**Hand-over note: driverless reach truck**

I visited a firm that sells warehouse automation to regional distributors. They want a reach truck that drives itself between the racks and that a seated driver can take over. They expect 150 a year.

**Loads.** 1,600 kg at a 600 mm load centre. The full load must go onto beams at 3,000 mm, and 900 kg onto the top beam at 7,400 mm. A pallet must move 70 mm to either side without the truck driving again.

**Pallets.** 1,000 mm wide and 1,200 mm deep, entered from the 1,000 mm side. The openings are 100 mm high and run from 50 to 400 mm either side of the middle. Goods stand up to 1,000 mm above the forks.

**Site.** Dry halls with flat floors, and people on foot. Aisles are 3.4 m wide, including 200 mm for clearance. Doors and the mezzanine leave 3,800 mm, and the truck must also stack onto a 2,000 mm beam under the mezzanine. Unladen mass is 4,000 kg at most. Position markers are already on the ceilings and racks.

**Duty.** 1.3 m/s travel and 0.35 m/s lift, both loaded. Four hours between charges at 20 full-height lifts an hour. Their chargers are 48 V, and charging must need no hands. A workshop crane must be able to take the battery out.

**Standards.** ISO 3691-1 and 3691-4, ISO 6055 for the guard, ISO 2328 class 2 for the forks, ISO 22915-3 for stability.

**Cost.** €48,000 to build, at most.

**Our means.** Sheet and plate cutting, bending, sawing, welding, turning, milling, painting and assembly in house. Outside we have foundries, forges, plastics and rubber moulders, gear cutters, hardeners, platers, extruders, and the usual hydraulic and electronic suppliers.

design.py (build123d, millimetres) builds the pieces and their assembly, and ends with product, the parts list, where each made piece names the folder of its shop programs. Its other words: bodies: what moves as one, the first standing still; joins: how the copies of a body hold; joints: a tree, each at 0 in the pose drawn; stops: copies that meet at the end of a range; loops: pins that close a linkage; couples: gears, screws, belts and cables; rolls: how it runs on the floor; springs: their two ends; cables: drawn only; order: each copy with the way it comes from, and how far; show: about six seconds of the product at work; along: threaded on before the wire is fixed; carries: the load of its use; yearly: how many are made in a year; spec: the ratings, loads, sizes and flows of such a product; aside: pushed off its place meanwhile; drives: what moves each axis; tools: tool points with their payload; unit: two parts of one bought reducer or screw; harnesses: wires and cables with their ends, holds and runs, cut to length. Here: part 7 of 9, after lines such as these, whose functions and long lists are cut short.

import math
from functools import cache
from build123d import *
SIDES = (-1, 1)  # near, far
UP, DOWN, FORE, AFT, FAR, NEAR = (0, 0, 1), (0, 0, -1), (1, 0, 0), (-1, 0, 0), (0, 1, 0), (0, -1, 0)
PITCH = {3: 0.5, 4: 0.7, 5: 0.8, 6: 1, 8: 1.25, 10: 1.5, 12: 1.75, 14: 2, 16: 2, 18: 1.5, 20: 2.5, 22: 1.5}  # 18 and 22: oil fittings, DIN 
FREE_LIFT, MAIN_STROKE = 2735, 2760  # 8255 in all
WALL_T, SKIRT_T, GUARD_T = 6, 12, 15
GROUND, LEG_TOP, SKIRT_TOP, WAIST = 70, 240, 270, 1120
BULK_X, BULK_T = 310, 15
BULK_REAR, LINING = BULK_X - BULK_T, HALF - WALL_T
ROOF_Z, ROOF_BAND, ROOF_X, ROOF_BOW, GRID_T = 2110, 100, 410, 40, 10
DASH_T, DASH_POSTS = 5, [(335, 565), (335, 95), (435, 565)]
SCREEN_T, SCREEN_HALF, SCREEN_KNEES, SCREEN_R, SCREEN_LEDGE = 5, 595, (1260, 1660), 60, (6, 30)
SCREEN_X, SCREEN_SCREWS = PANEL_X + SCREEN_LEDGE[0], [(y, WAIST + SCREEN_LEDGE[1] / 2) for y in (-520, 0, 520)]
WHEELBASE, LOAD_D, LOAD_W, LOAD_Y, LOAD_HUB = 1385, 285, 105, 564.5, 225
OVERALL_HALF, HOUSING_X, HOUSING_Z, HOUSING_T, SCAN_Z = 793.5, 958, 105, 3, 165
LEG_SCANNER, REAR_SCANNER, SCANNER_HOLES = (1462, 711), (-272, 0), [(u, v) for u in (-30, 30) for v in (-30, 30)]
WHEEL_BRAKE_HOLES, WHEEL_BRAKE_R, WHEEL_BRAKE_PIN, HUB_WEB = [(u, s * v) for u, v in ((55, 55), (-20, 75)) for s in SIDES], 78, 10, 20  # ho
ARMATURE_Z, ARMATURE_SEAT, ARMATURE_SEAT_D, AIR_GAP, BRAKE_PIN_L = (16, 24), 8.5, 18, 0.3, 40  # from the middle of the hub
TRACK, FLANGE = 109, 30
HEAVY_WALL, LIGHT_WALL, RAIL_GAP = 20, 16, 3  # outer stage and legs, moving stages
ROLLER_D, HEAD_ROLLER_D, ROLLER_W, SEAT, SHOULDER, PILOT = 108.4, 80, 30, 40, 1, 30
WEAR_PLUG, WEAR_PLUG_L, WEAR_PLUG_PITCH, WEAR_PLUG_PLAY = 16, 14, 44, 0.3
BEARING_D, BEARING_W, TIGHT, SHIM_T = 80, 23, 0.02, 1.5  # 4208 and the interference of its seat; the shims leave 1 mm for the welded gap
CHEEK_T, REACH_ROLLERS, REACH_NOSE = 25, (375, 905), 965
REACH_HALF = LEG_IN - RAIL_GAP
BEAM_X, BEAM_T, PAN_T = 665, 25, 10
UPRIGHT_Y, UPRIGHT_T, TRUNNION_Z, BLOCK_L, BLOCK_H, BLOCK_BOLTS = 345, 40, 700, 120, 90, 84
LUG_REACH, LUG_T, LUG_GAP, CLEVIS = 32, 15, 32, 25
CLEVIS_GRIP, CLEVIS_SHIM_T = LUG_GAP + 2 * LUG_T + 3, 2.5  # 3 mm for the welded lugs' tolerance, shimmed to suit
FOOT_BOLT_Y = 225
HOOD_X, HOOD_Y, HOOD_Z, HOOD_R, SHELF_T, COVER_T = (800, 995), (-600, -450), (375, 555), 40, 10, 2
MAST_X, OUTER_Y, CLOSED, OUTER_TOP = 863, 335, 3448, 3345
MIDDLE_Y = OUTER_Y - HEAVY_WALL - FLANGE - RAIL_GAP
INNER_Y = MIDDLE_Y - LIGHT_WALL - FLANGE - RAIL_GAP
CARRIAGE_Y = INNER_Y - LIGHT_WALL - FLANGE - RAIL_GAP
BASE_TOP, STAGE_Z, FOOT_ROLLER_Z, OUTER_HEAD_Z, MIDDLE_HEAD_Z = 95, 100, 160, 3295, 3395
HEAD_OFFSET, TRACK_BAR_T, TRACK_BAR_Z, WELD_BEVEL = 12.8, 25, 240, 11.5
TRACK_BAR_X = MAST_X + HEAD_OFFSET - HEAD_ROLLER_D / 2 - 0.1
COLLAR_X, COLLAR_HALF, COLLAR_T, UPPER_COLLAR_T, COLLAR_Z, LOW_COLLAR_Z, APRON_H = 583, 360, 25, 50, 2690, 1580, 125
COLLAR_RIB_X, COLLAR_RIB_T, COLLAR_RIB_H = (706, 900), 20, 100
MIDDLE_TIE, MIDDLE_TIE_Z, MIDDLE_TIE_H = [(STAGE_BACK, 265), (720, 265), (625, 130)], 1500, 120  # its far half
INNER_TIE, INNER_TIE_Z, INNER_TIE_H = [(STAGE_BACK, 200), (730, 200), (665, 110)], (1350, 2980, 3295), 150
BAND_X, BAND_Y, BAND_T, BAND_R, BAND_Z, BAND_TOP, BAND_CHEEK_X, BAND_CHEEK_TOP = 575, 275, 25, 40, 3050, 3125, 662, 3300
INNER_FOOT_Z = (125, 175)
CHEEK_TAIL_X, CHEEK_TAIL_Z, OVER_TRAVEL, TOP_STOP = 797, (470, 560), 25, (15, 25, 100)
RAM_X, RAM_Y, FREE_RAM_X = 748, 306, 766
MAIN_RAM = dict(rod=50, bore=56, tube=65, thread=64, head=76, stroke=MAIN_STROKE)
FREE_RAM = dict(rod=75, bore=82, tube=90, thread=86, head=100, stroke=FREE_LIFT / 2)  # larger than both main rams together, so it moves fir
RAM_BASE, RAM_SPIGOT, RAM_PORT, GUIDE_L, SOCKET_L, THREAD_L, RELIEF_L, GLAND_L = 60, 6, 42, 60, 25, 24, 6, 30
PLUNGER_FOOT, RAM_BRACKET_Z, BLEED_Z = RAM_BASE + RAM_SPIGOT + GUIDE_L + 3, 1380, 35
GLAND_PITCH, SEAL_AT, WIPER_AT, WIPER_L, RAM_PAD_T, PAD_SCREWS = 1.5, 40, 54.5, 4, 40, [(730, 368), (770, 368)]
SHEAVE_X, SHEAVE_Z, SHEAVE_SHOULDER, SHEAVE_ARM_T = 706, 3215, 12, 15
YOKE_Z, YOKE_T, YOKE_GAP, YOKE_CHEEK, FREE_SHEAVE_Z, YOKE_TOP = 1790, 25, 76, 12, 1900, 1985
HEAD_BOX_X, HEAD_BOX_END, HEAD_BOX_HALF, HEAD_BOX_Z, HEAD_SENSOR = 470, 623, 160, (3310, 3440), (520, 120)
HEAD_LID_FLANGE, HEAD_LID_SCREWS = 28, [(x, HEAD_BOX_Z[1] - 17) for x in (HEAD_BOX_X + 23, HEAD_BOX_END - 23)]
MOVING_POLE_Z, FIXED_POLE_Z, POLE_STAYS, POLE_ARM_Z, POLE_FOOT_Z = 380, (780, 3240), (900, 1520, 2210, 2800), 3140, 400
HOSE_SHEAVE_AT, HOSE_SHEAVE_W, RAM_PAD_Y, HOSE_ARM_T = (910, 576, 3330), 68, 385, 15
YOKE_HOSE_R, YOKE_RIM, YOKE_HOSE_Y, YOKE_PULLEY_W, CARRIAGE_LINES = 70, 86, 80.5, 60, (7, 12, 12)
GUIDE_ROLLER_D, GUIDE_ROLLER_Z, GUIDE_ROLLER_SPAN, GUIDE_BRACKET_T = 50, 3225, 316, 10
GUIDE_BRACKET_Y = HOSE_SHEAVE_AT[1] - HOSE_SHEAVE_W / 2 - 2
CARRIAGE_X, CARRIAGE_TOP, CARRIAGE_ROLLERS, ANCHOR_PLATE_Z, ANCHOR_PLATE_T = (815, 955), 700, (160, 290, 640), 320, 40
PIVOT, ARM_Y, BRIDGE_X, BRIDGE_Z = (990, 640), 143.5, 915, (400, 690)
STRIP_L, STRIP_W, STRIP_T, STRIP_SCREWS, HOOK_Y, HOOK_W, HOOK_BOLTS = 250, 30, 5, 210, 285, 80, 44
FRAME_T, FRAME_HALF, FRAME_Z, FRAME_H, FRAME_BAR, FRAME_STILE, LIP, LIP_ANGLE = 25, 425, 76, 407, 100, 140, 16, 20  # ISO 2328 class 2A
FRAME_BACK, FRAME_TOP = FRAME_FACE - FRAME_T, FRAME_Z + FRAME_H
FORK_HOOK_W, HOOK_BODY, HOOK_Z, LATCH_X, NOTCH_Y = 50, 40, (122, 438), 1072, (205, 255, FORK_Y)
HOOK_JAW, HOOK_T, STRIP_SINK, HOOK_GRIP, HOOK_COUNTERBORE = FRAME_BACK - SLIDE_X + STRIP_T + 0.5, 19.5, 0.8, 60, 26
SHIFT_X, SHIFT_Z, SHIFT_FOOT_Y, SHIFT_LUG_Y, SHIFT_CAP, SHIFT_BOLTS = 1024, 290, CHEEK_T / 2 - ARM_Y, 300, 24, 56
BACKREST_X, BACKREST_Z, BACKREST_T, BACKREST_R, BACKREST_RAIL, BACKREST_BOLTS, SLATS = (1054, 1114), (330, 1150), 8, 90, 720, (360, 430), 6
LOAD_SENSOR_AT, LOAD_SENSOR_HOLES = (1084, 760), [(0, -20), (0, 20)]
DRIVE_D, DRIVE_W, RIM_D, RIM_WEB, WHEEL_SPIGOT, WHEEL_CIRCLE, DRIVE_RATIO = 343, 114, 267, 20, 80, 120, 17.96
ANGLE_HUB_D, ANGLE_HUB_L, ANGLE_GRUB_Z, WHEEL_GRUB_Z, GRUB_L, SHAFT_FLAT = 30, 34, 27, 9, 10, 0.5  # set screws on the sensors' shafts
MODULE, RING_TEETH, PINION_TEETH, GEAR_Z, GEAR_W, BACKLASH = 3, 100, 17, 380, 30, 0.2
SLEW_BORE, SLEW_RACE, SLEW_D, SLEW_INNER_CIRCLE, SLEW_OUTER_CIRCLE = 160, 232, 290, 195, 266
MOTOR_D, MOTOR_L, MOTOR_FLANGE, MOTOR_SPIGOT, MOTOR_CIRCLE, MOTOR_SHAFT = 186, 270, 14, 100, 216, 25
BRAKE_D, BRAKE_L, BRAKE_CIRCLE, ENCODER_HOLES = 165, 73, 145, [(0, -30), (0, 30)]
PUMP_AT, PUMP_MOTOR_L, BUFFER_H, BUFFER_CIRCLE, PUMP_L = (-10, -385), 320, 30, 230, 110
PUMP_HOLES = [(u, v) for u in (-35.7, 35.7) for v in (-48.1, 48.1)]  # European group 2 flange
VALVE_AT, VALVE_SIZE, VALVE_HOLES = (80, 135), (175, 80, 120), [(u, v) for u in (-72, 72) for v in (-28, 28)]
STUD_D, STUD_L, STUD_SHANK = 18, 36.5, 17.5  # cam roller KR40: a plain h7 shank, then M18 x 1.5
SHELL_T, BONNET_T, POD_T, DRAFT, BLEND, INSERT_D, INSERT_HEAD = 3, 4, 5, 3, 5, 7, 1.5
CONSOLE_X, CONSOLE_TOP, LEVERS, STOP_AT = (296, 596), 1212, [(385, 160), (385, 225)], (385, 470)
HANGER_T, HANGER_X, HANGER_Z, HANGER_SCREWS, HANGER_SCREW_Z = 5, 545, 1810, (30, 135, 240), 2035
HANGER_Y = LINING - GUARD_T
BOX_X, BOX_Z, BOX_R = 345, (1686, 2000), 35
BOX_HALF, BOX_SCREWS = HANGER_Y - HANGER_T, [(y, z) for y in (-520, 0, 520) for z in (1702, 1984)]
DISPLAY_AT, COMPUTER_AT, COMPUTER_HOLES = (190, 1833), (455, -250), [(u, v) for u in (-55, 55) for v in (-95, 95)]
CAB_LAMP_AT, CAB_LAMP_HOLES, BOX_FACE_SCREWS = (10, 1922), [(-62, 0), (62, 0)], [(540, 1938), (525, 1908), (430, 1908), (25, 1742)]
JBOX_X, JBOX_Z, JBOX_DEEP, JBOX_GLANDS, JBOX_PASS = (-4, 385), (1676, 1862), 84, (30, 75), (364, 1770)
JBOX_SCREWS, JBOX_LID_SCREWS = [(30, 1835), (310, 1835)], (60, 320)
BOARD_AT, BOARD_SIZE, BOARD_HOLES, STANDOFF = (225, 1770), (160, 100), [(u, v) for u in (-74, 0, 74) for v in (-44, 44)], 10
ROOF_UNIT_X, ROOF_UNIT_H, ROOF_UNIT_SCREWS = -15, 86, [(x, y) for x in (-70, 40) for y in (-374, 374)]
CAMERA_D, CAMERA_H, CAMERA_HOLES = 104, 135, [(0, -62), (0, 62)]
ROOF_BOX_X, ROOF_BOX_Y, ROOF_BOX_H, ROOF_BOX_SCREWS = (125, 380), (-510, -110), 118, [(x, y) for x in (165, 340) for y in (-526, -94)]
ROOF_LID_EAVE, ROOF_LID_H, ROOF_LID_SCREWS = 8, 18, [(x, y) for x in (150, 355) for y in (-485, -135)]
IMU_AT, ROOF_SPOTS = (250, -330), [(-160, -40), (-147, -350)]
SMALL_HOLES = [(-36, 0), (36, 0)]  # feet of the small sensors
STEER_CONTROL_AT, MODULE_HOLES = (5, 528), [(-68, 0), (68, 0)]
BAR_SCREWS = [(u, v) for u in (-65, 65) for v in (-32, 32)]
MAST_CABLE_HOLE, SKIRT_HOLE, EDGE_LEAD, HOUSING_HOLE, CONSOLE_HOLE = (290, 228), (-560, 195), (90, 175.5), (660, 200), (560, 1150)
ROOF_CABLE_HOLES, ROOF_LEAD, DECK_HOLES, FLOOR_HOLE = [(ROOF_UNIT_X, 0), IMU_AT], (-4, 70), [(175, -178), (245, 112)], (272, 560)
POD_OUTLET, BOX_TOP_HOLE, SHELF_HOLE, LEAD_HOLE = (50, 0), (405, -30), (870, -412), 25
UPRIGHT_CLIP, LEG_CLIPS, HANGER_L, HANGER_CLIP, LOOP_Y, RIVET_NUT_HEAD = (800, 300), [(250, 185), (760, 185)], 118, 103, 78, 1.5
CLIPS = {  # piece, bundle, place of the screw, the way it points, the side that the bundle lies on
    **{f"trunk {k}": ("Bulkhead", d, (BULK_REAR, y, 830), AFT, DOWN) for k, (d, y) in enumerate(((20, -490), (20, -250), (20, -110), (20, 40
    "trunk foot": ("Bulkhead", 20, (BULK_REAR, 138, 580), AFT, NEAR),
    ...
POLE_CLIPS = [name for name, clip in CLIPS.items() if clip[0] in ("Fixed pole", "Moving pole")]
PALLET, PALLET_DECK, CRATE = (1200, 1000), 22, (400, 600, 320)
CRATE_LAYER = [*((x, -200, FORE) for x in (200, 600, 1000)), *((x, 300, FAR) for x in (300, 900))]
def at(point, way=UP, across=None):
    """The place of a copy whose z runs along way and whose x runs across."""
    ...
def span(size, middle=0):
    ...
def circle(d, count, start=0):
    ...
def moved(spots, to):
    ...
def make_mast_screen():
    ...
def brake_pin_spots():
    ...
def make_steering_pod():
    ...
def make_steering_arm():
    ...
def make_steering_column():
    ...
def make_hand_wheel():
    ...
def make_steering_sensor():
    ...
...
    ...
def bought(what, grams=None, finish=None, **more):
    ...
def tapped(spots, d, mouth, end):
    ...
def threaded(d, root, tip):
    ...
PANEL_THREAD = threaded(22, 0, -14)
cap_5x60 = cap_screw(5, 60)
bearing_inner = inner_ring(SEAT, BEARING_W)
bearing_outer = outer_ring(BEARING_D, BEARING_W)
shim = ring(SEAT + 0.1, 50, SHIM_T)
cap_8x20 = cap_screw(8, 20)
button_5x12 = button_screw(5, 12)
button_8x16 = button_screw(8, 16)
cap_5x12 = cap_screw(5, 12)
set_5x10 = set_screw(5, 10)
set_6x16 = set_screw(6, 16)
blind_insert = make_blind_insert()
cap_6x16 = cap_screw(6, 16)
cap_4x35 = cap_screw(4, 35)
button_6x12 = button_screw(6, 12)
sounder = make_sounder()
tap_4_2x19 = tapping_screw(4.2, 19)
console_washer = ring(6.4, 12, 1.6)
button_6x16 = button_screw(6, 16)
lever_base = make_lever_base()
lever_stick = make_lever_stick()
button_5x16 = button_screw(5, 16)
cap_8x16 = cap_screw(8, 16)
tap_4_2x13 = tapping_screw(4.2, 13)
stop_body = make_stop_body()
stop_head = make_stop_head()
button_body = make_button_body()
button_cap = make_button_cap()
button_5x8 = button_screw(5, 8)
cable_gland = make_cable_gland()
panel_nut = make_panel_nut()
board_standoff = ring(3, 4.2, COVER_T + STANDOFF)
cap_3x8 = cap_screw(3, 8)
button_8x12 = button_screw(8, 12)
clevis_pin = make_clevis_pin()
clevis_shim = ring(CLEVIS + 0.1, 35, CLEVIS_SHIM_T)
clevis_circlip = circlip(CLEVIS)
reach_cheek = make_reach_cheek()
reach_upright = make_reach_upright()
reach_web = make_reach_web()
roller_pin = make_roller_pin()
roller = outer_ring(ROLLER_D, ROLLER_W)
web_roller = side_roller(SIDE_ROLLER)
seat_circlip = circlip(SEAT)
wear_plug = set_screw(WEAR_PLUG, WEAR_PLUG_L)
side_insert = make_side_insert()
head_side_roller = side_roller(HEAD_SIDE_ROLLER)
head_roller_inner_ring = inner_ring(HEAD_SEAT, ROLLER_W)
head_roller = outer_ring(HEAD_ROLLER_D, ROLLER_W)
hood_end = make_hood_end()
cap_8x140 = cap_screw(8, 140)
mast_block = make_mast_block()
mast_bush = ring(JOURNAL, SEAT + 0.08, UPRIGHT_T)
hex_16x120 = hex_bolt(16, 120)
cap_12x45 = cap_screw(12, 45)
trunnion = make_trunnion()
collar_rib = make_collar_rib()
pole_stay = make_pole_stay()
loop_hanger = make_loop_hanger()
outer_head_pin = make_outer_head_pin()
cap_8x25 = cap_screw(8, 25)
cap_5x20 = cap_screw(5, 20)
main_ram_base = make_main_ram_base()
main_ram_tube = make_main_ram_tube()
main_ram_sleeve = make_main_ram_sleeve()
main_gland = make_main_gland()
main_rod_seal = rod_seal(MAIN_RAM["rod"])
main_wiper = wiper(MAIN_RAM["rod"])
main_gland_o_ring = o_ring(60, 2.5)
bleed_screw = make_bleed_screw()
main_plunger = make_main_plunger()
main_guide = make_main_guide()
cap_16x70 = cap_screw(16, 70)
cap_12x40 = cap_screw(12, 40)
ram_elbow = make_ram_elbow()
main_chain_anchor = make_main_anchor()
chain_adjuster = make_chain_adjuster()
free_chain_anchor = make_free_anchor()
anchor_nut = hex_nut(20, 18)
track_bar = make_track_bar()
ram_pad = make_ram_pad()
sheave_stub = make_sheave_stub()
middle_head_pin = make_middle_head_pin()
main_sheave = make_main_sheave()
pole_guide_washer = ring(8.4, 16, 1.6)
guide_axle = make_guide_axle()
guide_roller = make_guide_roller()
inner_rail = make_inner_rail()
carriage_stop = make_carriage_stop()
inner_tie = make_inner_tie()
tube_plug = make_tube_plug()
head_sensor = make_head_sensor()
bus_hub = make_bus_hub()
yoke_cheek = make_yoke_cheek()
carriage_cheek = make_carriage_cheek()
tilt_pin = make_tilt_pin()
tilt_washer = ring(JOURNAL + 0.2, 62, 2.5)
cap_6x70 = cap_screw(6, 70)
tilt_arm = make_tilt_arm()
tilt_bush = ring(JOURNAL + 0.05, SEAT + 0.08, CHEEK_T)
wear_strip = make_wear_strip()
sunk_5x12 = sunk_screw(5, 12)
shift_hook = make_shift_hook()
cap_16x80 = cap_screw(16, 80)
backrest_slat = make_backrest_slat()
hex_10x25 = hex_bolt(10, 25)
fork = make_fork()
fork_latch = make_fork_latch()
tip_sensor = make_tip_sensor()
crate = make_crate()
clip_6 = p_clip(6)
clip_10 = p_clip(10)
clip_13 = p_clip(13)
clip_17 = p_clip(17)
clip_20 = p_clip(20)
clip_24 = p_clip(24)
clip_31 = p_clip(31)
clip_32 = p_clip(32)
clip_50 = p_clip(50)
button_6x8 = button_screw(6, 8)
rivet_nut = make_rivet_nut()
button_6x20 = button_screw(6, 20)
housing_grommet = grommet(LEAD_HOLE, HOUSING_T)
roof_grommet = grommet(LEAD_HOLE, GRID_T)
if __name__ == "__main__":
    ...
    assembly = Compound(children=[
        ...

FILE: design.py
        *[Pos(x, y, CONSOLE_TOP) * console_washer for x, y in DASH_POSTS],  # Console washer
        *[Pos(x, y, CONSOLE_TOP + 1.6) * button_6x16 for x, y in DASH_POSTS],  # Console screw
        *[place * lever_base for place in LEVER_PLACES],  # Lever base
        *[place * lever_stick for place in LEVER_PLACES],  # Lever stick
        KEY_SWITCH * make_button_body(),  # Key switch-1
        KEY_SWITCH * make_switch_key(),  # Switch key-1
        DIRECTION_SWITCH * make_button_body(),  # Direction switch-1
        DIRECTION_SWITCH * make_direction_knob(),  # Direction knob-1
        *[place * button_body for place in (HORN, START)],  # Push button body
        *[place * button_cap for place in (HORN, START)],  # Push button cap
        POD * make_steering_pod(),  # Steering pod-1
        POD * make_steering_arm(),  # Steering arm-1
        *[place * Pos(0, 0, WALL_T) * button_8x16 for place in ARM_SEATS],  # Steering arm screw
        HAND_WHEEL * make_steering_column(),  # Steering column-1
        *[place * blind_insert for place in POD_INSERTS],  # Pod insert
        *[place * Pos(0, 0, WALL_T) * button_5x16 for place in POD_INSERTS],  # Pod screw
        HAND_WHEEL * make_steering_sensor(),  # Steering sensor-1
        *[HAND_WHEEL * Pos(x, y, 4) * cap_5x60 for x, y in SMALL_HOLES],  # Steering sensor screw
        HAND_WHEEL * make_steering_sensor_shaft(),  # Steering sensor shaft-1
        HAND_WHEEL * Pos(0, 0, 10) * make_hand_wheel(),  # Hand wheel-1
        HAND_WHEEL * at((6 - SHAFT_FLAT + GRUB_L, 0, 10 + WHEEL_GRUB_Z), FORE) * set_5x10,  # Wheel set screw-1
        Pos(0, HANGER_T / 2 - HANGER_Y, 0) * make_near_hanger(),  # Near hanger-1
        Pos(0, HANGER_Y - HANGER_T / 2, 0) * make_far_hanger(),  # Far hanger-1
        Location() * make_computer_box(),  # Computer box-1
        *[at((x, s * BOX_HALF, HANGER_SCREW_Z), (0, -s, 0)) * cap_8x16 for s in SIDES for x in HANGER_SCREWS],  # Hanger screw
        Pos(HANGER_X - COVER_T, 0, 0) * make_computer_cover(),  # Computer cover-1
        *[at((HANGER_X, y, z), FORE) * tap_4_2x13 for y, z in BOX_SCREWS[1::2]],  # Sheet screw
        Location() * make_mast_screen(),  # Mast screen-1
        *[at((HANGER_X + SCREEN_T, y, z), FORE) * tap_4_2x19 for y, z in BOX_SCREWS[::2]],  # Screen top screw
        *[at((SCREEN_X + SCREEN_T, y, z), FORE) * console_washer for y, z in SCREEN_SCREWS],  # Console washer
        *[at((SCREEN_X + SCREEN_T + 1.6, y, z), FORE) * button_6x12 for y, z in SCREEN_SCREWS],  # Screen screw
        CAB_LAMP * make_cab_lamp(),  # Cab lamp-1
        *[CAB_LAMP * Pos(x, y, 5) * tap_4_2x13 for x, y in CAB_LAMP_HOLES],  # Sheet screw
        *[at((BOX_X, y, z), AFT) * tap_4_2x13 for y, z in BOX_FACE_SCREWS],  # Sheet screw
        COMPUTER * make_computer(),  # Computer-1
        *[COMPUTER * at((x, y, -COVER_T), DOWN) * button_5x12 for x, y in COMPUTER_HOLES],  # Trim screw
        DISPLAY * make_display(),  # Display-1
        *[DISPLAY * Pos(x, 0, 5) * tap_4_2x13 for x in span(152)],  # Sheet screw
        LAMP * make_signal_lamp(),  # Signal lamp-1
        *[place * stop_body for place in STOPS],  # Stop body
        *[place * stop_head for place in STOPS],  # Stop head
        AERIAL * make_aerial(),  # Aerial-1
        JUNCTION * make_junction_box(),  # Junction box-1
        JUNCTION * make_junction_lid(),  # Junction lid-1
        *[JUNCTION * at((x, -COVER_T, z), NEAR) * button_5x8 for x, z in JBOX_SCREWS],  # Junction box screw
        *[JUNCTION * at((x, 16 - JBOX_DEEP, z + s * COVER_T), (0, 0, s)) * tap_4_2x13 for s, z in zip(SIDES, JBOX_Z) for x in JBOX_LID_SCREWS],  # Sheet screw
        LID_LOCK * make_lid_lock(),  # Lid lock-1
        *[place * cable_gland for place in GLANDS],  # Cable gland
        *[place * at((0, 0, -t), DOWN) * panel_nut for place, t in PANEL_DEVICES],  # Panel nut
        *[BOARD * Pos(x, y, -COVER_T - STANDOFF) * board_standoff for x, y in BOARD_HOLES],  # Board standoff
        BOARD * make_interface_board(),  # Interface board-1
        *[BOARD * Pos(x, y, 1.6) * cap_3x8 for x, y in BOARD_HOLES],  # Board screw
        ROOF_CAMERA * make_roof_camera(),  # Roof camera-1
        ROOF_CAMERA * make_ring_light(),  # Ring light-1
        *[ROOF_CAMERA * Pos(x, y, 4) * button_5x12 for x, y in CAMERA_HOLES],  # Roof unit screw
        *[place * sounder for place in SOUNDER_PLACES],  # Sounder
        *[place * Pos(x, y, 4) * button_5x12 for place in SOUNDER_PLACES for x, y in SMALL_HOLES],  # Roof unit screw
        Location() * make_roof_unit_cover(),  # Roof unit cover-1
        *[Pos(x, y, ROOF_Z + SHELL_T) * button_5x12 for x, y in ROOF_UNIT_SCREWS],  # Roof unit screw
        IMU * make_inertial_unit(),  # Inertial unit-1
        *[IMU * Pos(x, y, 4) * button_5x12 for x, y in SMALL_HOLES],  # Roof unit screw
        Location() * make_roof_box(),  # Roof box-1
        *[Pos(x, y, ROOF_Z + COVER_T) * button_5x12 for x, y in ROOF_BOX_SCREWS],  # Roof unit screw
        Location() * make_roof_lid(),  # Roof lid-1
        *[Pos(x, y, ROOF_Z + ROOF_BOX_H + COVER_T) * tap_4_2x13 for x, y in ROOF_LID_SCREWS],  # Sheet screw
        Pos(*ROOF_SPOTS[0], ROOF_Z) * make_obstacle_camera(),  # Obstacle camera-1
        Pos(*ROOF_SPOTS[1], ROOF_Z) * make_spot_lamp(),  # Spot lamp-1
        *[Pos(x, y, ROOF_Z + 4) * button_8x12 for x, y in ROOF_SPOTS],  # Roof bracket screw
        REACH_CYLINDER * make_reach_rod(),  # Reach rod-1
        *[pin * Pos(0, 0, -LUG_GAP / 2 - LUG_T) * clevis_pin for pin in CYLINDER_PINS],  # Clevis pin
        *[pin * Pos(0, 0, LUG_GAP / 2 + LUG_T) * clevis_shim for pin in CYLINDER_PINS],  # Clevis shim
        *[pin * Pos(0, 0, CLEVIS_GRIP - LUG_GAP / 2 - LUG_T) * clevis_circlip for pin in CYLINDER_PINS],  # Clevis circlip
        REACH_CYLINDER * make_reach_barrel(),  # Reach barrel-1
        *[Pos(0, s * (REACH_HALF - CHEEK_T / 2), 0) * reach_cheek for s in SIDES],  # Reach cheek
        Location() * make_reach_beam(),  # Reach beam-1
        Location() * make_reach_pan(),  # Reach pan-1
        *[Pos(0, s * (UPRIGHT_Y + UPRIGHT_T / 2), 0) * reach_upright for s in SIDES],  # Reach upright
        *[Pos(0, s * (UPRIGHT_Y + UPRIGHT_T + REACH_HALF - CHEEK_T) / 2, 0) * reach_web for s in SIDES],  # Reach web
        Location() * make_encoder_shelf(),  # Encoder shelf-1
        *[seat * roller_pin for seat in ROLLER_SEATS],  # Roller pin
        *[seat * Pos(0, 0, SHOULDER) * roller for seat in ROLLER_SEATS],  # Roller
        *[seat * web_roller for seat in SIDE_SEATS],  # Side roller
        *[seat * at((TRACK_BAR_X - TRACK_BAR_T - MAST_X - HEAD_OFFSET - WEAR_PLUG_L - WEAR_PLUG_PLAY, y, FLANGE / 2 - 1), AFT) * wear_plug for seat in HEAD_SEATS for y in span(WEAR_PLUG_PITCH)],  # Wear plug
        *[seat * side_insert for seat in HEAD_SEATS],  # Side insert
        *[seat * head_side_roller for seat in HEAD_SIDE_SEATS],  # Head side roller
        *[seat * Pos(0, 0, SHOULDER) * head_roller_inner_ring for seat in HEAD_SEATS],  # Head roller inner ring
        *[seat * Pos(0, 0, SHOULDER) * head_roller for seat in HEAD_SEATS],  # Head roller
        Location() * make_encoder_hood(),  # Encoder hood-1
        *[Pos(x, 0, 0) * hood_end for x in (HOOD_X[0], HOOD_X[1] - COVER_T)],  # Hood end
        *[at((x, HOOD_Y[0], HOOD_Z[0] - SHELF_T / 2), NEAR) * button_5x12 for x in (HOOD_X[0] + 25, HOOD_X[1] - 25)],  # Trim screw
        REACH_SENSOR * make_wire_encoder(),  # Reach encoder-1
        *[REACH_SENSOR * Pos(x, y, 4) * cap_5x12 for x, y in SMALL_HOLES],  # Sensor screw
        VALVE * make_valve_bank(),  # Valve bank-1
        *[VALVE * Pos(x, y, VALVE_SIZE[2]) * cap_8x140 for x, y in VALVE_HOLES],  # Valve screw
        PRESSURE_SENSOR * make_pressure_sensor(),  # Pressure sensor-1
        *[Pos(MAST_X, s * (UPRIGHT_Y + UPRIGHT_T / 2), TRUNNION_Z) * mast_block for s in SIDES],  # Mast block
        *[at((MAST_X, s * UPRIGHT_Y, TRUNNION_Z), (0, s, 0)) * mast_bush for s in SIDES],  # Mast bush
        *[Pos(x, s * (UPRIGHT_Y + UPRIGHT_T / 2), TRUNNION_Z + BLOCK_H / 2) * hex_16x120 for s in SIDES for x in span(BLOCK_BOLTS, MAST_X)],  # Mast block screw
        *[at((BEAM_X, s * FOOT_BOLT_Y, (GROUND + BASE_TOP) / 2), AFT) * cap_12x45 for s in SIDES],  # Mast foot screw
        Location() * make_mast_base(),  # Mast base-1
        Pos(MAST_X, -OUTER_Y, 0) * make_near_outer_rail(),  # Near outer rail-1
        at((MAST_X, OUTER_Y, 0), UP, AFT) * make_far_outer_rail(),  # Far outer rail-1
        *[at((MAST_X, s * OUTER_Y, TRUNNION_Z), (0, s, 0)) * trunnion for s in SIDES],  # Trunnion
        Pos(0, 0, LOW_COLLAR_Z) * make_lower_collar(),  # Lower collar-1
        Pos(0, 0, COLLAR_Z) * make_upper_collar(),  # Upper collar-1
        Pos(0, 0, COLLAR_Z) * make_collar_apron(),  # Collar apron-1
        *[Pos(0, s * (COLLAR_HALF - COLLAR_RIB_T / 2), COLLAR_Z) * collar_rib for s in SIDES],  # Collar rib
        *[Pos(0, 0, z) * pole_stay for z in POLE_STAYS],  # Pole stay
        Location() * make_fixed_pole(),  # Fixed pole-1
        Location() * make_pole_arm(),  # Pole arm-1
        INNER * make_foot_arm(),  # Foot arm-1
        *[place * loop_hanger for place in LOOP_HANGERS],  # Loop hanger
        *[seat * Pos(0, 0, -HEAVY_WALL) * outer_head_pin for seat in HEAD_SEATS[:2]],  # Outer head pin
        *[place * cap_8x25 for place in flange_screws(HEAD_SEATS[:2], HEAVY_WALL)],  # Head pin screw
        HEIGHT_SENSOR * make_height_encoder(),  # Height encoder-1
        *[HEIGHT_SENSOR * Pos(x, y, 8) * cap_5x20 for x, y in SMALL_HOLES],  # Height encoder screw
        *[foot * main_ram_base for foot in MAIN_RAMS],  # Main ram base
        *[foot * main_ram_tube for foot in MAIN_RAMS],  # Main ram tube
        *[foot * Pos(0, 0, gland_seat(MAIN_RAM)) * main_ram_sleeve for foot in MAIN_RAMS],  # Main ram sleeve
        *[foot * Pos(0, 0, gland_seat(MAIN_RAM)) * main_gland for foot in MAIN_RAMS],  # Main gland
        *[foot * at((0, 0, gland_seat(MAIN_RAM) + SEAL_AT + 8), DOWN) * main_rod_seal for foot in MAIN_RAMS],  # Main rod seal
        *[foot * Pos(0, 0, gland_seat(MAIN_RAM) + WIPER_AT) * main_wiper for foot in MAIN_RAMS],  # Main wiper
        *[foot * Pos(0, 0, gland_seat(MAIN_RAM) + THREAD_L + 2) * main_gland_o_ring for foot in MAIN_RAMS],  # Main gland O-ring
        *[foot * at((-MAIN_RAM["head"] / 2, 0, gland_seat(MAIN_RAM) + BLEED_Z), AFT) * bleed_screw for foot in MAIN_RAMS],  # Bleed screw
        *[MIDDLE * foot * Pos(0, 0, PLUNGER_FOOT) * main_plunger for foot in MAIN_RAMS],  # Main plunger
        *[MIDDLE * foot * Pos(0, 0, RAM_BASE + RAM_SPIGOT) * main_guide for foot in MAIN_RAMS],  # Main guide
        *[MIDDLE * foot * at((0, 0, RAM_BASE + RAM_SPIGOT + 21), DOWN) * cap_16x70 for foot in MAIN_RAMS],  # Guide screw
        FREE_RAM_FOOT * make_free_ram_base(),  # Free ram base-1
        FREE_RAM_FOOT * make_free_ram_tube(),  # Free ram tube-1
        FREE_RAM_FOOT * Pos(0, 0, gland_seat(FREE_RAM)) * make_free_ram_sleeve(),  # Free ram sleeve-1

        FREE_RAM_FOOT * Pos(0, 0, gland_seat(FREE_RAM)) * make_free_gland(),  # Free gland-1
        FREE_RAM_FOOT * at((0, 0, gland_seat(FREE_RAM) + SEAL_AT + 8), DOWN) * rod_seal(FREE_RAM["rod"]),  # Free rod seal-1
        FREE_RAM_FOOT * Pos(0, 0, gland_seat(FREE_RAM) + WIPER_AT) * wiper(FREE_RAM["rod"]),  # Free wiper-1
        FREE_RAM_FOOT * Pos(0, 0, gland_seat(FREE_RAM) + THREAD_L + 2) * o_ring(82, 2.5),  # Free gland O-ring-1
        FREE_RAM_FOOT * at((-FREE_RAM["head"] / 2, 0, gland_seat(FREE_RAM) + BLEED_Z), AFT) * bleed_screw,  # Bleed screw-3
        Pos(0, 0, FREE_LIFT / 2) * FREE_RAM_FOOT * Pos(0, 0, PLUNGER_FOOT) * make_free_plunger(),  # Free plunger-1
        Pos(0, 0, FREE_LIFT / 2) * FREE_RAM_FOOT * Pos(0, 0, RAM_BASE + RAM_SPIGOT) * make_free_guide(),  # Free guide-1
        Pos(0, 0, FREE_LIFT / 2) * FREE_RAM_FOOT * at((0, 0, RAM_BASE + RAM_SPIGOT + 21), DOWN) * cap_16x70,  # Guide screw-3
        *[at((RAM_X, s * RAM_Y, GROUND), DOWN) * cap_12x40 for s in SIDES],  # Main ram screw
        *[place * ram_elbow for place in RAM_ELBOWS],  # Ram elbow
        RAM_STUD * make_ram_stud(),  # Ram stud-1
        *[place * main_chain_anchor for place in MAIN_ANCHORS],  # Main chain anchor
        *[place * chain_adjuster for place in ADJUSTERS],  # Chain adjuster
        *[place * free_chain_anchor for place in FREE_ANCHORS],  # Free chain anchor
        *[place * Rot(0, 0, 90) * anchor_nut for place in ANCHOR_NUTS],  # Anchor nut
        MIDDLE * Pos(MAST_X, -MIDDLE_Y, 0) * make_near_middle_rail(),  # Near middle rail-1
        MIDDLE * at((MAST_X, MIDDLE_Y, 0), UP, AFT) * make_far_middle_rail(),  # Far middle rail-1
        *[stage * at((TRACK_BAR_X - TRACK_BAR_T / 2, s * y, 0), (-s, 0, 0), UP) * track_bar for stage, y in ((MIDDLE, MIDDLE_Y), (INNER, INNER_Y)) for s in SIDES],  # Track bar
        MIDDLE * make_middle_foot(),  # Middle foot-1
        MIDDLE * Pos(0, 0, MIDDLE_TIE_Z) * make_middle_tie(),  # Middle tie-1
        MIDDLE * make_head_band(),  # Head band-1
        *[MIDDLE * at((0, 0, BAND_TOP + RAM_PAD_T / 2), (0, 0, s)) * ram_pad for s in SIDES],  # Ram pad
        *[sheave * Pos(0, 0, -BEARING_W / 2 - SHEAVE_SHOULDER) * sheave_stub for sheave in MAIN_SHEAVES],  # Sheave stub
        MIDDLE * make_hose_sheave_arm(),  # Hose sheave arm-1
        HOSE_SHEAVE * Pos(0, 0, RAM_PAD_Y - HOSE_SHEAVE_AT[1]) * make_hose_sheave_stub(),  # Hose sheave stub-1
        HOSE_SHEAVE * make_hose_sheave(),  # Hose sheave-1
        HOSE_SHEAVE * Pos(0, 0, (HOSE_SHEAVE_W + 1) / 2) * seat_circlip,  # Hose sheave circlip-1
        MIDDLE * make_guide_bracket(),  # Guide bracket-1
        *[MIDDLE * at((HOSE_SHEAVE_AT[0] + s * 41, GUIDE_BRACKET_Y - GUIDE_BRACKET_T / 2, HOSE_SHEAVE_AT[2]), (s, 0, 0)) * set_6x16 for s in SIDES],  # Bracket set screw
        *[place * guide_axle for place in GUIDE_ROLLERS],  # Guide axle
        *[place * guide_roller for place in GUIDE_ROLLERS],  # Guide roller
        *[MIDDLE * Pos(RAM_X, s * RAM_Y, BAND_TOP + RAM_PAD_T) * cap_16x70 for s in SIDES],  # Plunger screw
        *[seat * Pos(0, 0, -LIGHT_WALL) * middle_head_pin for seat in HEAD_SEATS[2:]],  # Middle head pin
        *[place * cap_8x25 for place in flange_screws(HEAD_SEATS[2:], LIGHT_WALL)],  # Head pin screw
        *[sheave * main_sheave for sheave in MAIN_SHEAVES],  # Main sheave
        *[place * bearing_inner for place in SHEAVE_BEARINGS],  # Sheave bearing inner ring
        *[place * bearing_outer for place in SHEAVE_BEARINGS],  # Sheave bearing outer ring
        *[sheave * Pos(0, 0, BEARING_W / 2) * seat_circlip for sheave in MAIN_SHEAVES],  # Sheave circlip
        MIDDLE * Pos(0, 0, BAND_TOP + RAM_PAD_T) * make_pole_guide(),  # Pole guide-1
        *[MIDDLE * Pos(x, y, BAND_TOP + RAM_PAD_T + 12) * pole_guide_washer for x, y in PAD_SCREWS],  # Pole guide washer
        *[MIDDLE * Pos(x, y, BAND_TOP + RAM_PAD_T + 13.6) * cap_8x25 for x, y in PAD_SCREWS],  # Pole guide screw
        *[INNER * at((MAST_X, s * INNER_Y, 0), UP, (-s, 0, 0)) * inner_rail for s in SIDES],  # Inner rail
        INNER * make_inner_foot(),  # Inner foot-1
        *[INNER * Pos(0, s * (CARRIAGE_Y + RAIL_GAP - TOP_STOP[1] / 2), CHEEK_TAIL_Z[1] + FREE_LIFT + OVER_TRAVEL) * carriage_stop for s in SIDES],  # Carriage stop
        WIRE_ANCHOR * make_wire_anchor(),  # Wire anchor-1
        *[INNER * Pos(0, 0, z) * inner_tie for z in INNER_TIE_Z],  # Inner tie
        INNER * Pos(0, 0, RAM_BRACKET_Z) * make_ram_bracket(),  # Ram bracket-1
        INNER * make_head_shelf(),  # Head shelf-1
        INNER * make_moving_pole(),  # Moving pole-1
        *[place * tube_plug for place in POLE_ENDS],  # Tube plug
        INNER * at((FREE_RAM_X, 0, INNER_FOOT_Z[0]), DOWN) * cap_screw(12, 65),  # Free ram screw-1
        INNER * make_head_box(),  # Head box-1
        INNER * make_head_lid(),  # Head lid-1
        *[INNER * at((x, s * HEAD_BOX_HALF, z), (0, s, 0)) * tap_4_2x13 for s in SIDES for x, z in HEAD_LID_SCREWS],  # Sheet screw
        *[INNER * at((x, s * HEAD_BOX_HALF, HEAD_BOX_Z[0] + SHELF_T / 2), (0, s, 0)) * button_5x12 for x, s in head_box_screws()],  # Trim screw
        *[place * head_sensor for place in HEAD_SENSORS],  # Head sensor
        *[place * Pos(x, y, 4) * cap_5x12 for place in HEAD_SENSORS for x, y in SMALL_HOLES],  # Sensor screw
        *[place * bus_hub for place in HUBS],  # Bus hub
        *[place * Pos(x, y, 6) * cap_6x16 for place in HUBS for x, y in MODULE_HOLES],  # Module screw
        YOKE * Pos(0, 0, YOKE_Z) * make_yoke_base(),  # Yoke base-1
        *[YOKE * Pos(0, y, 0) * yoke_cheek for y in span(YOKE_GAP + YOKE_CHEEK)],  # Yoke cheek
        YOKE * Pos(0, 0, YOKE_Z + YOKE_T) * cap_screw(16, 55),  # Yoke screw-1
        FREE_SHEAVE * Pos(0, 0, -YOKE_GAP / 2 - YOKE_CHEEK) * make_yoke_pin(),  # Yoke pin-1
        *[place * cap_8x20 for place in flange_screws([FREE_SHEAVE], YOKE_GAP / 2 + YOKE_CHEEK)],  # Yoke pin screw
        *[FREE_SHEAVE * at((0, 0, s * (YOKE_GAP / 2 - 2)), (0, 0, s)) * shim for s in SIDES],  # Sheave shim
        FREE_SHEAVE * make_free_sheave(),  # Free sheave-1
        YOKE_PULLEY * make_yoke_pulley(),  # Yoke pulley-1
        YOKE_PULLEY * Pos(0, 0, (YOKE_PULLEY_W + 1) / 2) * seat_circlip,  # Hose sheave circlip-2
        YOKE * make_chain_guard(),  # Chain guard-1
        *[YOKE * Pos(0, y, YOKE_TOP + 3) * button_6x12 for y in span(YOKE_GAP + YOKE_CHEEK)],  # Chain guard screw
        *[LIFTED * Pos(0, s * (CARRIAGE_Y - CHEEK_T / 2), 0) * carriage_cheek for s in SIDES],  # Carriage cheek
        LIFTED * Pos(0, 0, ANCHOR_PLATE_Z) * make_anchor_plate(),  # Anchor plate-1
        LIFTED * make_carriage_bridge(),  # Carriage bridge-1
        *[pin * tilt_pin for pin in TILT_PINS],  # Tilt pin
        *[pin * Pos(0, 0, CHEEK_T) * tilt_washer for pin in TILT_PINS],  # Tilt washer
        *[place * cap_8x25 for place in flange_screws(TILT_PINS)],  # Tilt pin screw
        SELECTOR * make_selector_valve(),  # Selector valve-1
        *[SELECTOR * Pos(x, y, 60) * cap_6x70 for x, y in SMALL_HOLES],  # Selector screw
        FREE_SENSOR * make_carriage_encoder(),  # Carriage encoder-1
        *[FREE_SENSOR * Pos(x, y, 4) * cap_5x12 for x, y in SMALL_HOLES],  # Sensor screw
        TILT_CYLINDER * make_tilt_barrel(),  # Tilt barrel-1
        TILT_CYLINDER * make_tilt_rod(),  # Tilt rod-1
        *[LIFTED * Pos(0, s * ARM_Y, 0) * tilt_arm for s in SIDES],  # Tilt arm
        LIFTED * make_upper_slide_bar(),  # Upper slide bar-1
        LIFTED * make_lower_slide_bar(),  # Lower slide bar-1
        *[pin * Pos(0, 0, CHEEK_T + RAIL_GAP) * tilt_bush for pin in TILT_PINS],  # Tilt bush
        *[place * wear_strip for place in WEAR_STRIPS],  # Wear strip
        *[place * Pos(x, 0, STRIP_T - STRIP_SINK) * sunk_5x12 for place in WEAR_STRIPS for x in span(STRIP_SCREWS)],  # Wear strip screw
        SHIFT_CYLINDER * make_shift_barrel(),  # Shift barrel-1
        *[SHIFT_CYLINDER * at((-CHEEK_T, 0, z), AFT) * cap_12x40 for z in span(SHIFT_BOLTS)],  # Shift barrel screw
        INCLINOMETER * make_inclinometer(),  # Inclinometer-1
        *[INCLINOMETER * Pos(x, y, 4) * cap_5x12 for x, y in SMALL_HOLES],  # Sensor screw
        SHIFT_CYLINDER * make_shift_rod(),  # Shift rod-1
        LIFTED * at((SHIFT_X, SHIFT_LUG_Y + CHEEK_T, SHIFT_Z), FAR) * make_lock_nut(),  # Shift rod nut-1
        LIFTED * make_fork_frame(),  # Fork frame-1
        LIFTED * make_shift_lug(),  # Shift lug-1
        *[place * shift_hook for place in SHIFT_HOOKS],  # Shift hook
        *[place * Pos(x, 0, HOOK_GRIP) * cap_16x80 for place in SHIFT_HOOKS for x in span(HOOK_BOLTS)],  # Shift hook screw
        LIFTED * make_backrest_hoop(),  # Backrest hoop-1
        LIFTED * make_backrest_rail(),  # Backrest rail-1
        *[LIFTED * Pos(0, FRAME_HALF * (2 * (k + 1) / (SLATS + 1) - 1), 0) * backrest_slat for k in range(SLATS)],  # Backrest slat
        *[LIFTED * at((FRAME_BACK + FRAME_T / 2, s * (FRAME_HALF + BACKREST_T), z), (0, s, 0)) * hex_10x25 for s in SIDES for z in BACKREST_BOLTS],  # Backrest bolt
        LOAD_SENSOR * make_load_sensor(),  # Load sensor-1
        *[LOAD_SENSOR * Pos(x, y, 28) * cap_4x35 for x, y in LOAD_SENSOR_HOLES],  # Load sensor screw
        *[place * fork for place in FORKS],  # Fork
        *[place * Pos(LATCH_X, 0, 0) * fork_latch for place in FORKS],  # Fork latch
        *[place * tip_sensor for place in TIP_SENSORS],  # Tip sensor
        PALLET_CAMERA * make_pallet_camera(),  # Pallet camera-1
        *[PALLET_CAMERA * Pos(x, y, 6) * cap_6x16 for x, y in MODULE_HOLES],  # Pallet camera screw
        LOAD * make_pallet(),  # Pallet-1
        *[LOAD * at((x, y, PALLET_DECK + k * CRATE[2]), UP, way) * crate for k in range(3) for x, y, way in CRATE_LAYER],  # Crate
        *[clip_place(name) * clip_6 for name in clips(6)],  # Clip 6
        *[clip_place(name) * clip_10 for name in clips(10)],  # Clip 10
        *[clip_place(name) * clip_13 for name in clips(13)],  # Clip 13
        *[clip_place(name) * clip_17 for name in clips(17)],  # Clip 17
        *[clip_place(name) * clip_20 for name in clips(20)],  # Clip 20
        *[clip_place(name) * clip_24 for name in clips(24)],  # Clip 24
        *[clip_place(name) * clip_31 for name in clips(31)],  # Clip 31
        *[clip_place(name) * clip_32 for name in clips(32)],  # Clip 32
        *[clip_place(name) * clip_50 for name in clips(50)],  # Clip 50
        *[clip_place(name) * Pos(0, 0, 2) * button_6x8 for name in CLIPS if name not in POLE_CLIPS],  # Clip screw
        *[clip_place(name) * Pos(0, 0, -RIVET_NUT_HEAD) * rivet_nut for name in POLE_CLIPS],  # Rivet nut
        *[clip_place(name) * Pos(0, 0, 2) * button_6x20 for name in POLE_CLIPS],  # Pole clip screw
        *[at((HOUSING_X, s * HOUSING_HOLE[0], HOUSING_HOLE[1]), AFT) * housing_grommet for s in SIDES],  # Housing grommet
        *[Pos(x, y, ROOF_Z) * roof_grommet for x, y in moved(ROOF_SPOTS, ROOF_LEAD)],  # Roof grommet
        Pos(*BOX_TOP_HOLE, BOX_Z[1]) * grommet(40, COVER_T),  # Box grommet-1
        at((BULK_X, *MAST_CABLE_HOLE), FORE) * grommet(32, BULK_T),  # Bulkhead grommet-1
        Pos(*SHELF_HOLE, HOOD_Z[0]) * grommet(LEAD_HOLE, SHELF_T),  # Shelf grommet-1
    ])

product = {
    "name": "Autonomous reach truck",
    "yearly": 150,
    "pieces": {
        "Bulkhead": made("bulkhead", finish=ORANGE),
        "Near skirt": made("near_skirt"),
        "Far skirt": made("far_skirt"),
        "Body wall": made("body_wall", MILD, ORANGE),
        "Near post": made("near_post"),
        "Far post": made("far_post"),
        "Roof hoop": made("roof_hoop"),
        "Roof bow": made("roof_bow"),
        "Roof grid": made("roof_grid"),
        "Near side panel": made("near_side_panel", MILD),
        "Far side panel": made("far_side_panel", MILD),
        "Dash plate": made("dash_plate", MILD),
        "Screen ledge": made("screen_ledge", MILD),
        "Console post": made("console_post", MILD),
        "Drive plate": made("drive_plate"),
        "Near web": made("near_web"),
        "Far web": made("far_web"),
        "Cylinder seat": made("cylinder_seat"),
        "Cylinder rib": made("cylinder_rib"),
        "Stabiliser": made("stabiliser"),
        "Cylinder lug": made("cylinder_lug"),
        "Tank shelf": made("tank_shelf"),
        "Floor ledge": made("floor_ledge"),
        "Near leg rail": made("near_leg_rail"),
        "Far leg rail": made("far_leg_rail"),
        "Leg plate": made("leg_plate"),
        "Leg cap": made("leg_cap"),
        "Wheel arch": made("wheel_arch", MILD),
        "Near bearer": made("near_bearer"),
        "Far bearer": made("far_bearer"),
        "Cradle tie": made("cradle_tie"),
        "Cradle tongue": made("cradle_tongue"),
        "Cradle stud": bought("cam roller KR40, 40 x 20, stud M18 x 1.5", 140, STEEL, threads=threaded(STUD_D, -STUD_SHANK, -STUD_L)),
        "Cradle roller": bought("cam roller KR40, 40 x 20, stud M18 x 1.5", 110, STEEL),
        "Cradle pin": bought("detent pin 12 x 36 with knob", 100, ZINC),
        "Bumper bracket": made("bumper_bracket", MILD),
        "Reach stop": made("reach_stop"),
        "Reach stop screw": bought("ISO10642 M12x45"),
        "Load wheel hub": made("load_wheel_hub", IRON),
        "Load tyre": bought("press-on tyre 285 x 105 x 225, polyurethane 92 Shore A on a steel band", 4600, TYRE),
        "Wheel bearing inner ring": bought("double-row ball bearing 4208-2RS, 40 x 80 x 23", 200, STEEL),
        "Wheel bearing outer ring": bought("double-row ball bearing 4208-2RS, 40 x 80 x 23", 300, STEEL),
        "Axle spacer": made("axle_spacer", MILD, STEEL),
        "Wheel shim": bought("shim ring DIN 988 40 x 50 x 2", 11, STEEL),
        "Load axle": made("load_axle", C45, BLACKENED),
        "Axle screw": bought("ISO4762 M8x20"),
        "Axle cap": made("axle_cap", C45, BLACKENED),
        "Axle cap screw": bought("ISO10642 M12x30"),
        "Wheel brake magnet": bought("electromagnetic multi-disc load wheel brake 300 N m, 24 V 30 W", 2800, ZINC, threads=tapped(WHEEL_BRAKE_HOLES, 8, LINING - LOAD_Y, LINING - LOAD_Y - 14)),
        "Wheel brake disc": bought("electromagnetic multi-disc load wheel brake 300 N m, 24 V 30 W", 900, STEEL, threads=tapped(brake_pin_spots(), 8, ARMATURE_SEAT, ARMATURE_Z[1])),
        "Brake pin": bought("shoulder screw ISO 7379, 10 x 40, M8, 12.9", 38, BLACKENED, threads=threaded(8, 0, -13)),
        "Brake spring": made("brake_spring", "spring steel", STEEL),
        "Wheel brake screw": bought("ISO4762 M8x25"),
        "Near leg housing": made("near_leg_housing", MILD),
        "Far leg housing": made("far_leg_housing", MILD),
        "Housing lid": made("housing_lid", MILD),
        "Housing screw": bought("ISO7380 M6x10"),
        "Safety scanner": bought("safety laser scanner 270 degrees, 16 switchable field sets, 24 V 8 W", 1200, PLASTIC, threads=tapped(SCANNER_HOLES, 5, 0, 12)),
        "Scanner screw": bought("ISO7380 M5x12"),
        "Bumper deck": made("bumper_deck", MILD),
        "Bumper band": made("bumper_band", MILD),
        "Apron strip": made("apron_strip", MILD),
        "Edge rail": bought("safety contact edge 55 x 20: EPDM profile with 8.2 kOhm end resistor in a flanged aluminium C rail, bent to order", 4300, BLACK, material=ALUMINIUM),
        "Contact edge": bought("safety contact edge 55 x 20: EPDM profile with 8.2 kOhm end resistor in a flanged aluminium C rail, bent to order", 1500, RUBBER, material="EPDM rubber"),
        "Bumper screw": bought("ISO7380 M8x16"),
        "Bumper knob": bought("star knob 36 mm, aluminium, stud M8 x 16", 60, ALUMINIUM, threads=threaded(8, 0, -16)),
        "Trim screw": bought("ISO7380 M5x12"),
        "Slewing outer ring": bought("four-point slewing bearing 160 x 290 x 35, sealed", 5400, STEEL, threads=tapped(circle(SLEW_OUTER_CIRCLE, 8, 22.5), 10, 35, 5)),
        "Slewing ring screw": bought("ISO4762 M10x45"),
        "Slewing inner ring": bought("four-point slewing bearing 160 x 290 x 35, sealed", 4900, STEEL),
        "Ring gear": made("ring_gear", ALLOY, STEEL),
        "Turntable screw": bought("ISO4762 M10x60"),
        "Gearbox case": bought("helical-bevel wheel drive gearbox 17.96 : 1, 1400 N m peak", 34000, IRON_GREY, threads=tapped(circle(SLEW_INNER_CIRCLE, 8, 22.5), 10, GEAR_Z, GEAR_Z - 12)),
        "Gearbox layshaft": bought("helical-bevel wheel drive gearbox 17.96 : 1, 1400 N m peak", 3200, STEEL),
        "Gearbox flange": bought("helical-bevel wheel drive gearbox 17.96 : 1, 1400 N m peak", 7000, STEEL, threads=tapped(circle(WHEEL_CIRCLE, 5), 14, 0, 21)),
        "Drive rim": made("drive_rim", IRON),
        "Drive tyre": bought("press-on tyre 343 x 114 x 267, polyurethane 92 Shore A on a steel band", 8000, TYRE),
        "Wheel bolt": bought("ISO4017 M14x40"),
        "Gearbox input": bought("helical-bevel wheel drive gearbox 17.96 : 1, 1400 N m peak", 600, STEEL),
        "Drive motor rotor": bought("AC traction motor 48 V 6 kW, 36 N m", 12000, STEEL),
        "Brake disc": bought("spring-applied brake 75 N m, 24 V, bore 25, 165 x 73, flange", 600, STEEL),
        "Drive motor stator": bought("AC traction motor 48 V 6 kW, 36 N m", 24000, BLACK),
        "Drive motor shield": bought("AC traction motor 48 V 6 kW, 36 N m", 4000, ALUMINIUM, threads=tapped(circle(BRAKE_CIRCLE, 3, 60), 8, MOTOR_L, MOTOR_L - 20)),
        "Drive motor screw": bought("ISO4762 M8x30"),
        "Brake body": bought("spring-applied brake 75 N m, 24 V, bore 25, 165 x 73, flange", 7200, ZINC, threads=tapped(ENCODER_HOLES, 4, BRAKE_L, BRAKE_L - 10)),
        "Brake screw": bought("ISO4762 M8x90"),
        "Drive encoder": bought("magnetic safety shaft encoder, 1024 pulses, two separate outputs, 5 V and 24 V", 150, ALUMINIUM),
        "Drive encoder screw": bought("ISO4762 M4x12"),
        "Steering motor": bought("brushless steering motor 48 V 600 W with planetary gearbox 25.83 : 1", 8500, BLACK),
        "Steering motor screw": bought("ISO4762 M6x25"),
        "Steering encoder": bought("multiturn absolute encoder 58 mm, CANopen, 24 V", 320, ALUMINIUM),
        "Sensor screw": bought("ISO4762 M5x12"),
        "Steering shaft": bought("brushless steering motor 48 V 600 W with planetary gearbox 25.83 : 1", 500, STEEL),
        "Steering pinion": made("steering_pinion", ALLOY, STEEL),
        "Pinion circlip": bought("shaft circlip DIN 471 20 x 1.2, groove 19 x 1.3", 1.3, BLACKENED, material="spring steel", flexible=True),
        "Steering encoder shaft": bought("multiturn absolute encoder 58 mm, CANopen, 24 V", 60, STEEL),
        "Encoder pinion": made("encoder_pinion", ACETAL, "white plastic"),
        "Pinion set screw": bought("ISO4026 M5x10"),
        "Pump buffer": bought("rubber buffer mount 40 x 30 M8, stud 20 mm and tapped hole", 90, RUBBER, threads=tapped([(0, 0)], 8, BUFFER_H, BUFFER_H - 10) + threaded(8, 0, -20)),
        "Pump motor": bought("AC pump motor 48 V 15 kW, 65 N m", 29000, BLACK, threads=tapped(PUMP_HOLES, 8, 0, 16)),
        "Pump motor shield": bought("AC pump motor 48 V 15 kW, 65 N m", 4000, ALUMINIUM),
        "Gear pump": bought("gear pump, group 2, 28 cm3, 200 bar", 3800, ALUMINIUM),
        "Gear pump screw": bought("ISO4762 M8x30"),
        "Pump motor rotor": bought("AC pump motor 48 V 15 kW, 65 N m", 15000, STEEL),
        "Pump screw": bought("ISO4762 M8x20"),
        "Oil tank": made("oil_tank", "HDPE", "#e4e1d3 plastic"),
        "Tank strap": made("tank_strap", MILD),
        "Strap screw": bought("ISO4762 M8x12"),
        "Return filter": bought("tank-top return filter, 10 micron, 90 l/min, with gasket", 900, ALUMINIUM),
        "Filler cap": bought("filler breather with strainer and gasket", 180, PLASTIC),
        "Tank insert": bought("closed-end blind rivet nut M5, 7 x 16, countersunk, wide-bulging for plastics", 2.9, ZINC, threads=tapped([(0, 0)], 5, 0, -14)),
        "Tank screw": bought("ISO4762 M5x16"),
        "Spigot sleeve": bought("knurled stainless support sleeve for PE pipe, 30 x 1 x 35", 26, STEEL, material="stainless steel 304"),
        "Suction hose": bought("oil suction hose elbow 90 degrees, 38 x 48, wire-reinforced, legs cut to length", 340, RUBBER, material="NBR rubber"),
        "Hose clamp": bought("worm-drive hose clamp DIN 3017, 40-60 x 12, with constant-tension liner", 30, ZINC),
        "Bulkhead elbow": bought("bulkhead elbow 15L, M22 x 1.5, ISO 8434-1", 210, ZINC, threads=threaded(22, 0, -BULK_T - 12)),
        "Inverter": bought("AC motor inverter 48 V 450 A, CANopen, with brake and contactor outputs", 2900, PLASTIC),
        "Inverter screw": bought("ISO4762 M6x25"),
        "Contactor panel": bought("line contactor 48 V 400 A on a fuse panel: 250 A, 160 A, 2 x 15 A, 3 A, and 40 A with a blocking diode for the service inlet", 2800, PLASTIC),
        "Contactor screw": bought("ISO4762 M6x25"),
        "Steering controller": bought("steering servo controller 48 V 40 A peak, CANopen", 800, PLASTIC),
        "Converter": bought("DC/DC converter 48 V to 24 V, 400 W, current-limited, with on/off input", 1100, ALUMINIUM),
        "Fuse box": bought("sealed blade-fuse box 32 V with return bar, 3 x 7.5 A, Deutsch DT socket", 300, PLASTIC),
        "Service inlet": bought("service inlet SB50, keyed for 48 V, in a wall housing with dust cap and 10 mm2 leads", 150, "#2a62b8 plastic"),
        "Safety controller": bought("safety controller 24 V, PL d, with speed monitor, three relay outputs, field and brake outputs and CANopen Safety; an electronic fuse on every socket: "
                                    "sensors, levers and scanners 1 A, each wheel brake 2 A, mast bus and valves 4 A", 900, "#d9b41c plastic"),
        "Module screw": bought("ISO4762 M6x16"),
        "Cooling fan": bought("axial fan 92 x 25 with finger guards, 48 V 5 W", 110, PLASTIC),
        "Fan screw": bought("ISO4762 M4x35"),
        "Charging block": bought("charging contact block 2 x 150 A", 2200, PLASTIC, threads=tapped(BAR_SCREWS, 5, 56, 42)),
        "Charging bar": made("charging_bar", "copper", "copper"),
        "Charging bar screw": bought("ISO10642 M5x16"),
        "Charging block screw": bought("ISO7380 M6x12"),
        "Battery plug": bought("floating blind-mate battery plug 2 x 350 A with CAN pilot contacts and 95 mm2 leads", 700, PLASTIC),
        "Charging plug": bought("floating blind-mate battery plug 2 x 175 A", 550, PLASTIC),
        "Hatch": made("hatch", MILD, ORANGE),
        "Cable cover": made("cable_cover", MILD, BLACK),
        "Battery floor": made("battery_floor", MILD),
        "Battery back": made("battery_back", MILD),
        "Battery front": made("battery_front", MILD),
        "Battery end": made("battery_end", MILD),
        "Battery pack": bought("LiFePO4 battery pack 48 V 400 Ah with CAN management, protection, 300 A fuse, hand isolator, thermistors and switched charging port", 230000, IRON_GREY),
        "Isolator knob": bought("LiFePO4 battery pack 48 V 400 Ah with CAN management, protection, 300 A fuse, hand isolator, thermistors and switched charging port", 40, "#c0281e plastic"),
        "Battery lid": made("battery_lid", MILD),
        "Battery lid screw": bought("ISO7380 M8x16"),
        "Near battery panel": made("near_battery_panel", MILD, ORANGE),
        "Far battery panel": made("far_battery_panel", MILD, ORANGE),
        "Battery panel screw": bought("ISO7380 M10x20", finish=BLACKENED),
        "Tray cheek": made("tray_cheek"),
        "Tray screw": bought("ISO7380 M8x16", finish=BLACKENED),
        "Battery lock": made("battery_lock"),
        "Battery lock screw": bought("ISO4762 M10x25"),
        "Floor plate": made("floor_plate", MILD),
        "Floor screw": bought("ISO10642 M6x16"),

        "Floor mat": made("floor_mat", "rubber", RUBBER),
        "Pedal base": bought("foot pedal with twin Hall sensors, 24 V", 500, BLACK),
        "Pedal treadle": bought("foot pedal with twin Hall sensors, 24 V", 150, PLASTIC),
        "Seat bracket": made("seat_bracket", MILD),
        "Seat bracket screw": bought("ISO7380 M10x20"),
        "Motor cover": made("motor_cover", ABS, PLASTIC),
        "Seat pan": made("seat_pan", finish=BLACK),
        "Seat screw": bought("ISO7380 M8x20"),
        "Seat cushion": bought("forklift seat cushion with two-channel seat switch, vinyl over moulded foam", 1800, VINYL),
        "Back cushion": bought("forklift back cushion, vinyl over moulded foam", 1600, VINYL),
        "Console": made("console", ABS, PLASTIC),
        "Console washer": bought("ISO7089 M6"),
        "Console screw": bought("ISO7380 M6x16"),
        "Lever base": bought("two-axis fingertip joystick 22 mm, CANopen, 24 V", 50, PLASTIC, threads=PANEL_THREAD),
        "Lever stick": bought("two-axis fingertip joystick 22 mm, CANopen, 24 V", 25, "chrome"),
        "Key switch": bought("compact key switch for a 22 mm hole, off - manual - automatic, 3 NO", 60, "chrome", threads=PANEL_THREAD),
        "Switch key": bought("compact key switch for a 22 mm hole, off - manual - automatic, 3 NO", 8, "chrome"),
        "Direction switch": bought("selector switch for a 22 mm hole, three detents: forward - neutral - reverse, 2 NO", 45, "chrome", threads=PANEL_THREAD),
        "Direction knob": bought("selector switch for a 22 mm hole, three detents: forward - neutral - reverse, 2 NO", 5, PLASTIC),
        "Push button body": bought("push button 22 mm, 1 NO", 40, "chrome", threads=PANEL_THREAD),
        "Push button cap": bought("push button 22 mm, 1 NO", 5, PLASTIC),
        "Steering pod": made("steering_pod", "HDPE", PLASTIC),
        "Steering arm": made("steering_arm"),
        "Steering arm screw": bought("ISO7380 M8x16"),
        "Steering column": made("steering_column", "aluminium 6061-T6", ALUMINIUM),
        "Pod insert": bought("closed-end blind rivet nut M5, 7 x 16, countersunk, wide-bulging for plastics", 2.9, ZINC, threads=tapped([(0, 0)], 5, 0, -14)),
        "Pod screw": bought("ISO7380 M5x16"),
        "Steering sensor": bought("steer-by-wire input sensor with friction brake, CANopen, 24 V", 300, PLASTIC),
        "Steering sensor screw": bought("ISO4762 M5x60"),
        "Steering sensor shaft": bought("steer-by-wire input sensor with friction brake, CANopen, 24 V", 40, STEEL),
        "Hand wheel": bought("spoked hand wheel 200 mm with knob, steel hub, bore 12", 450, PLASTIC, threads=[{"male": False, "d": 5, "pitch": PITCH[5], "from": [28, 0, WHEEL_GRUB_Z], "to": [6, 0, WHEEL_GRUB_Z]}]),
        "Wheel set screw": bought("ISO4026 M5x10"),
        "Near hanger": made("near_hanger", MILD),
        "Far hanger": made("far_hanger", MILD),
        "Computer box": made("computer_box", MILD),
        "Hanger screw": bought("ISO4762 M8x16"),
        "Computer cover": made("computer_cover", MILD),
        "Mast screen": made("mast_screen", "PC", "clear"),
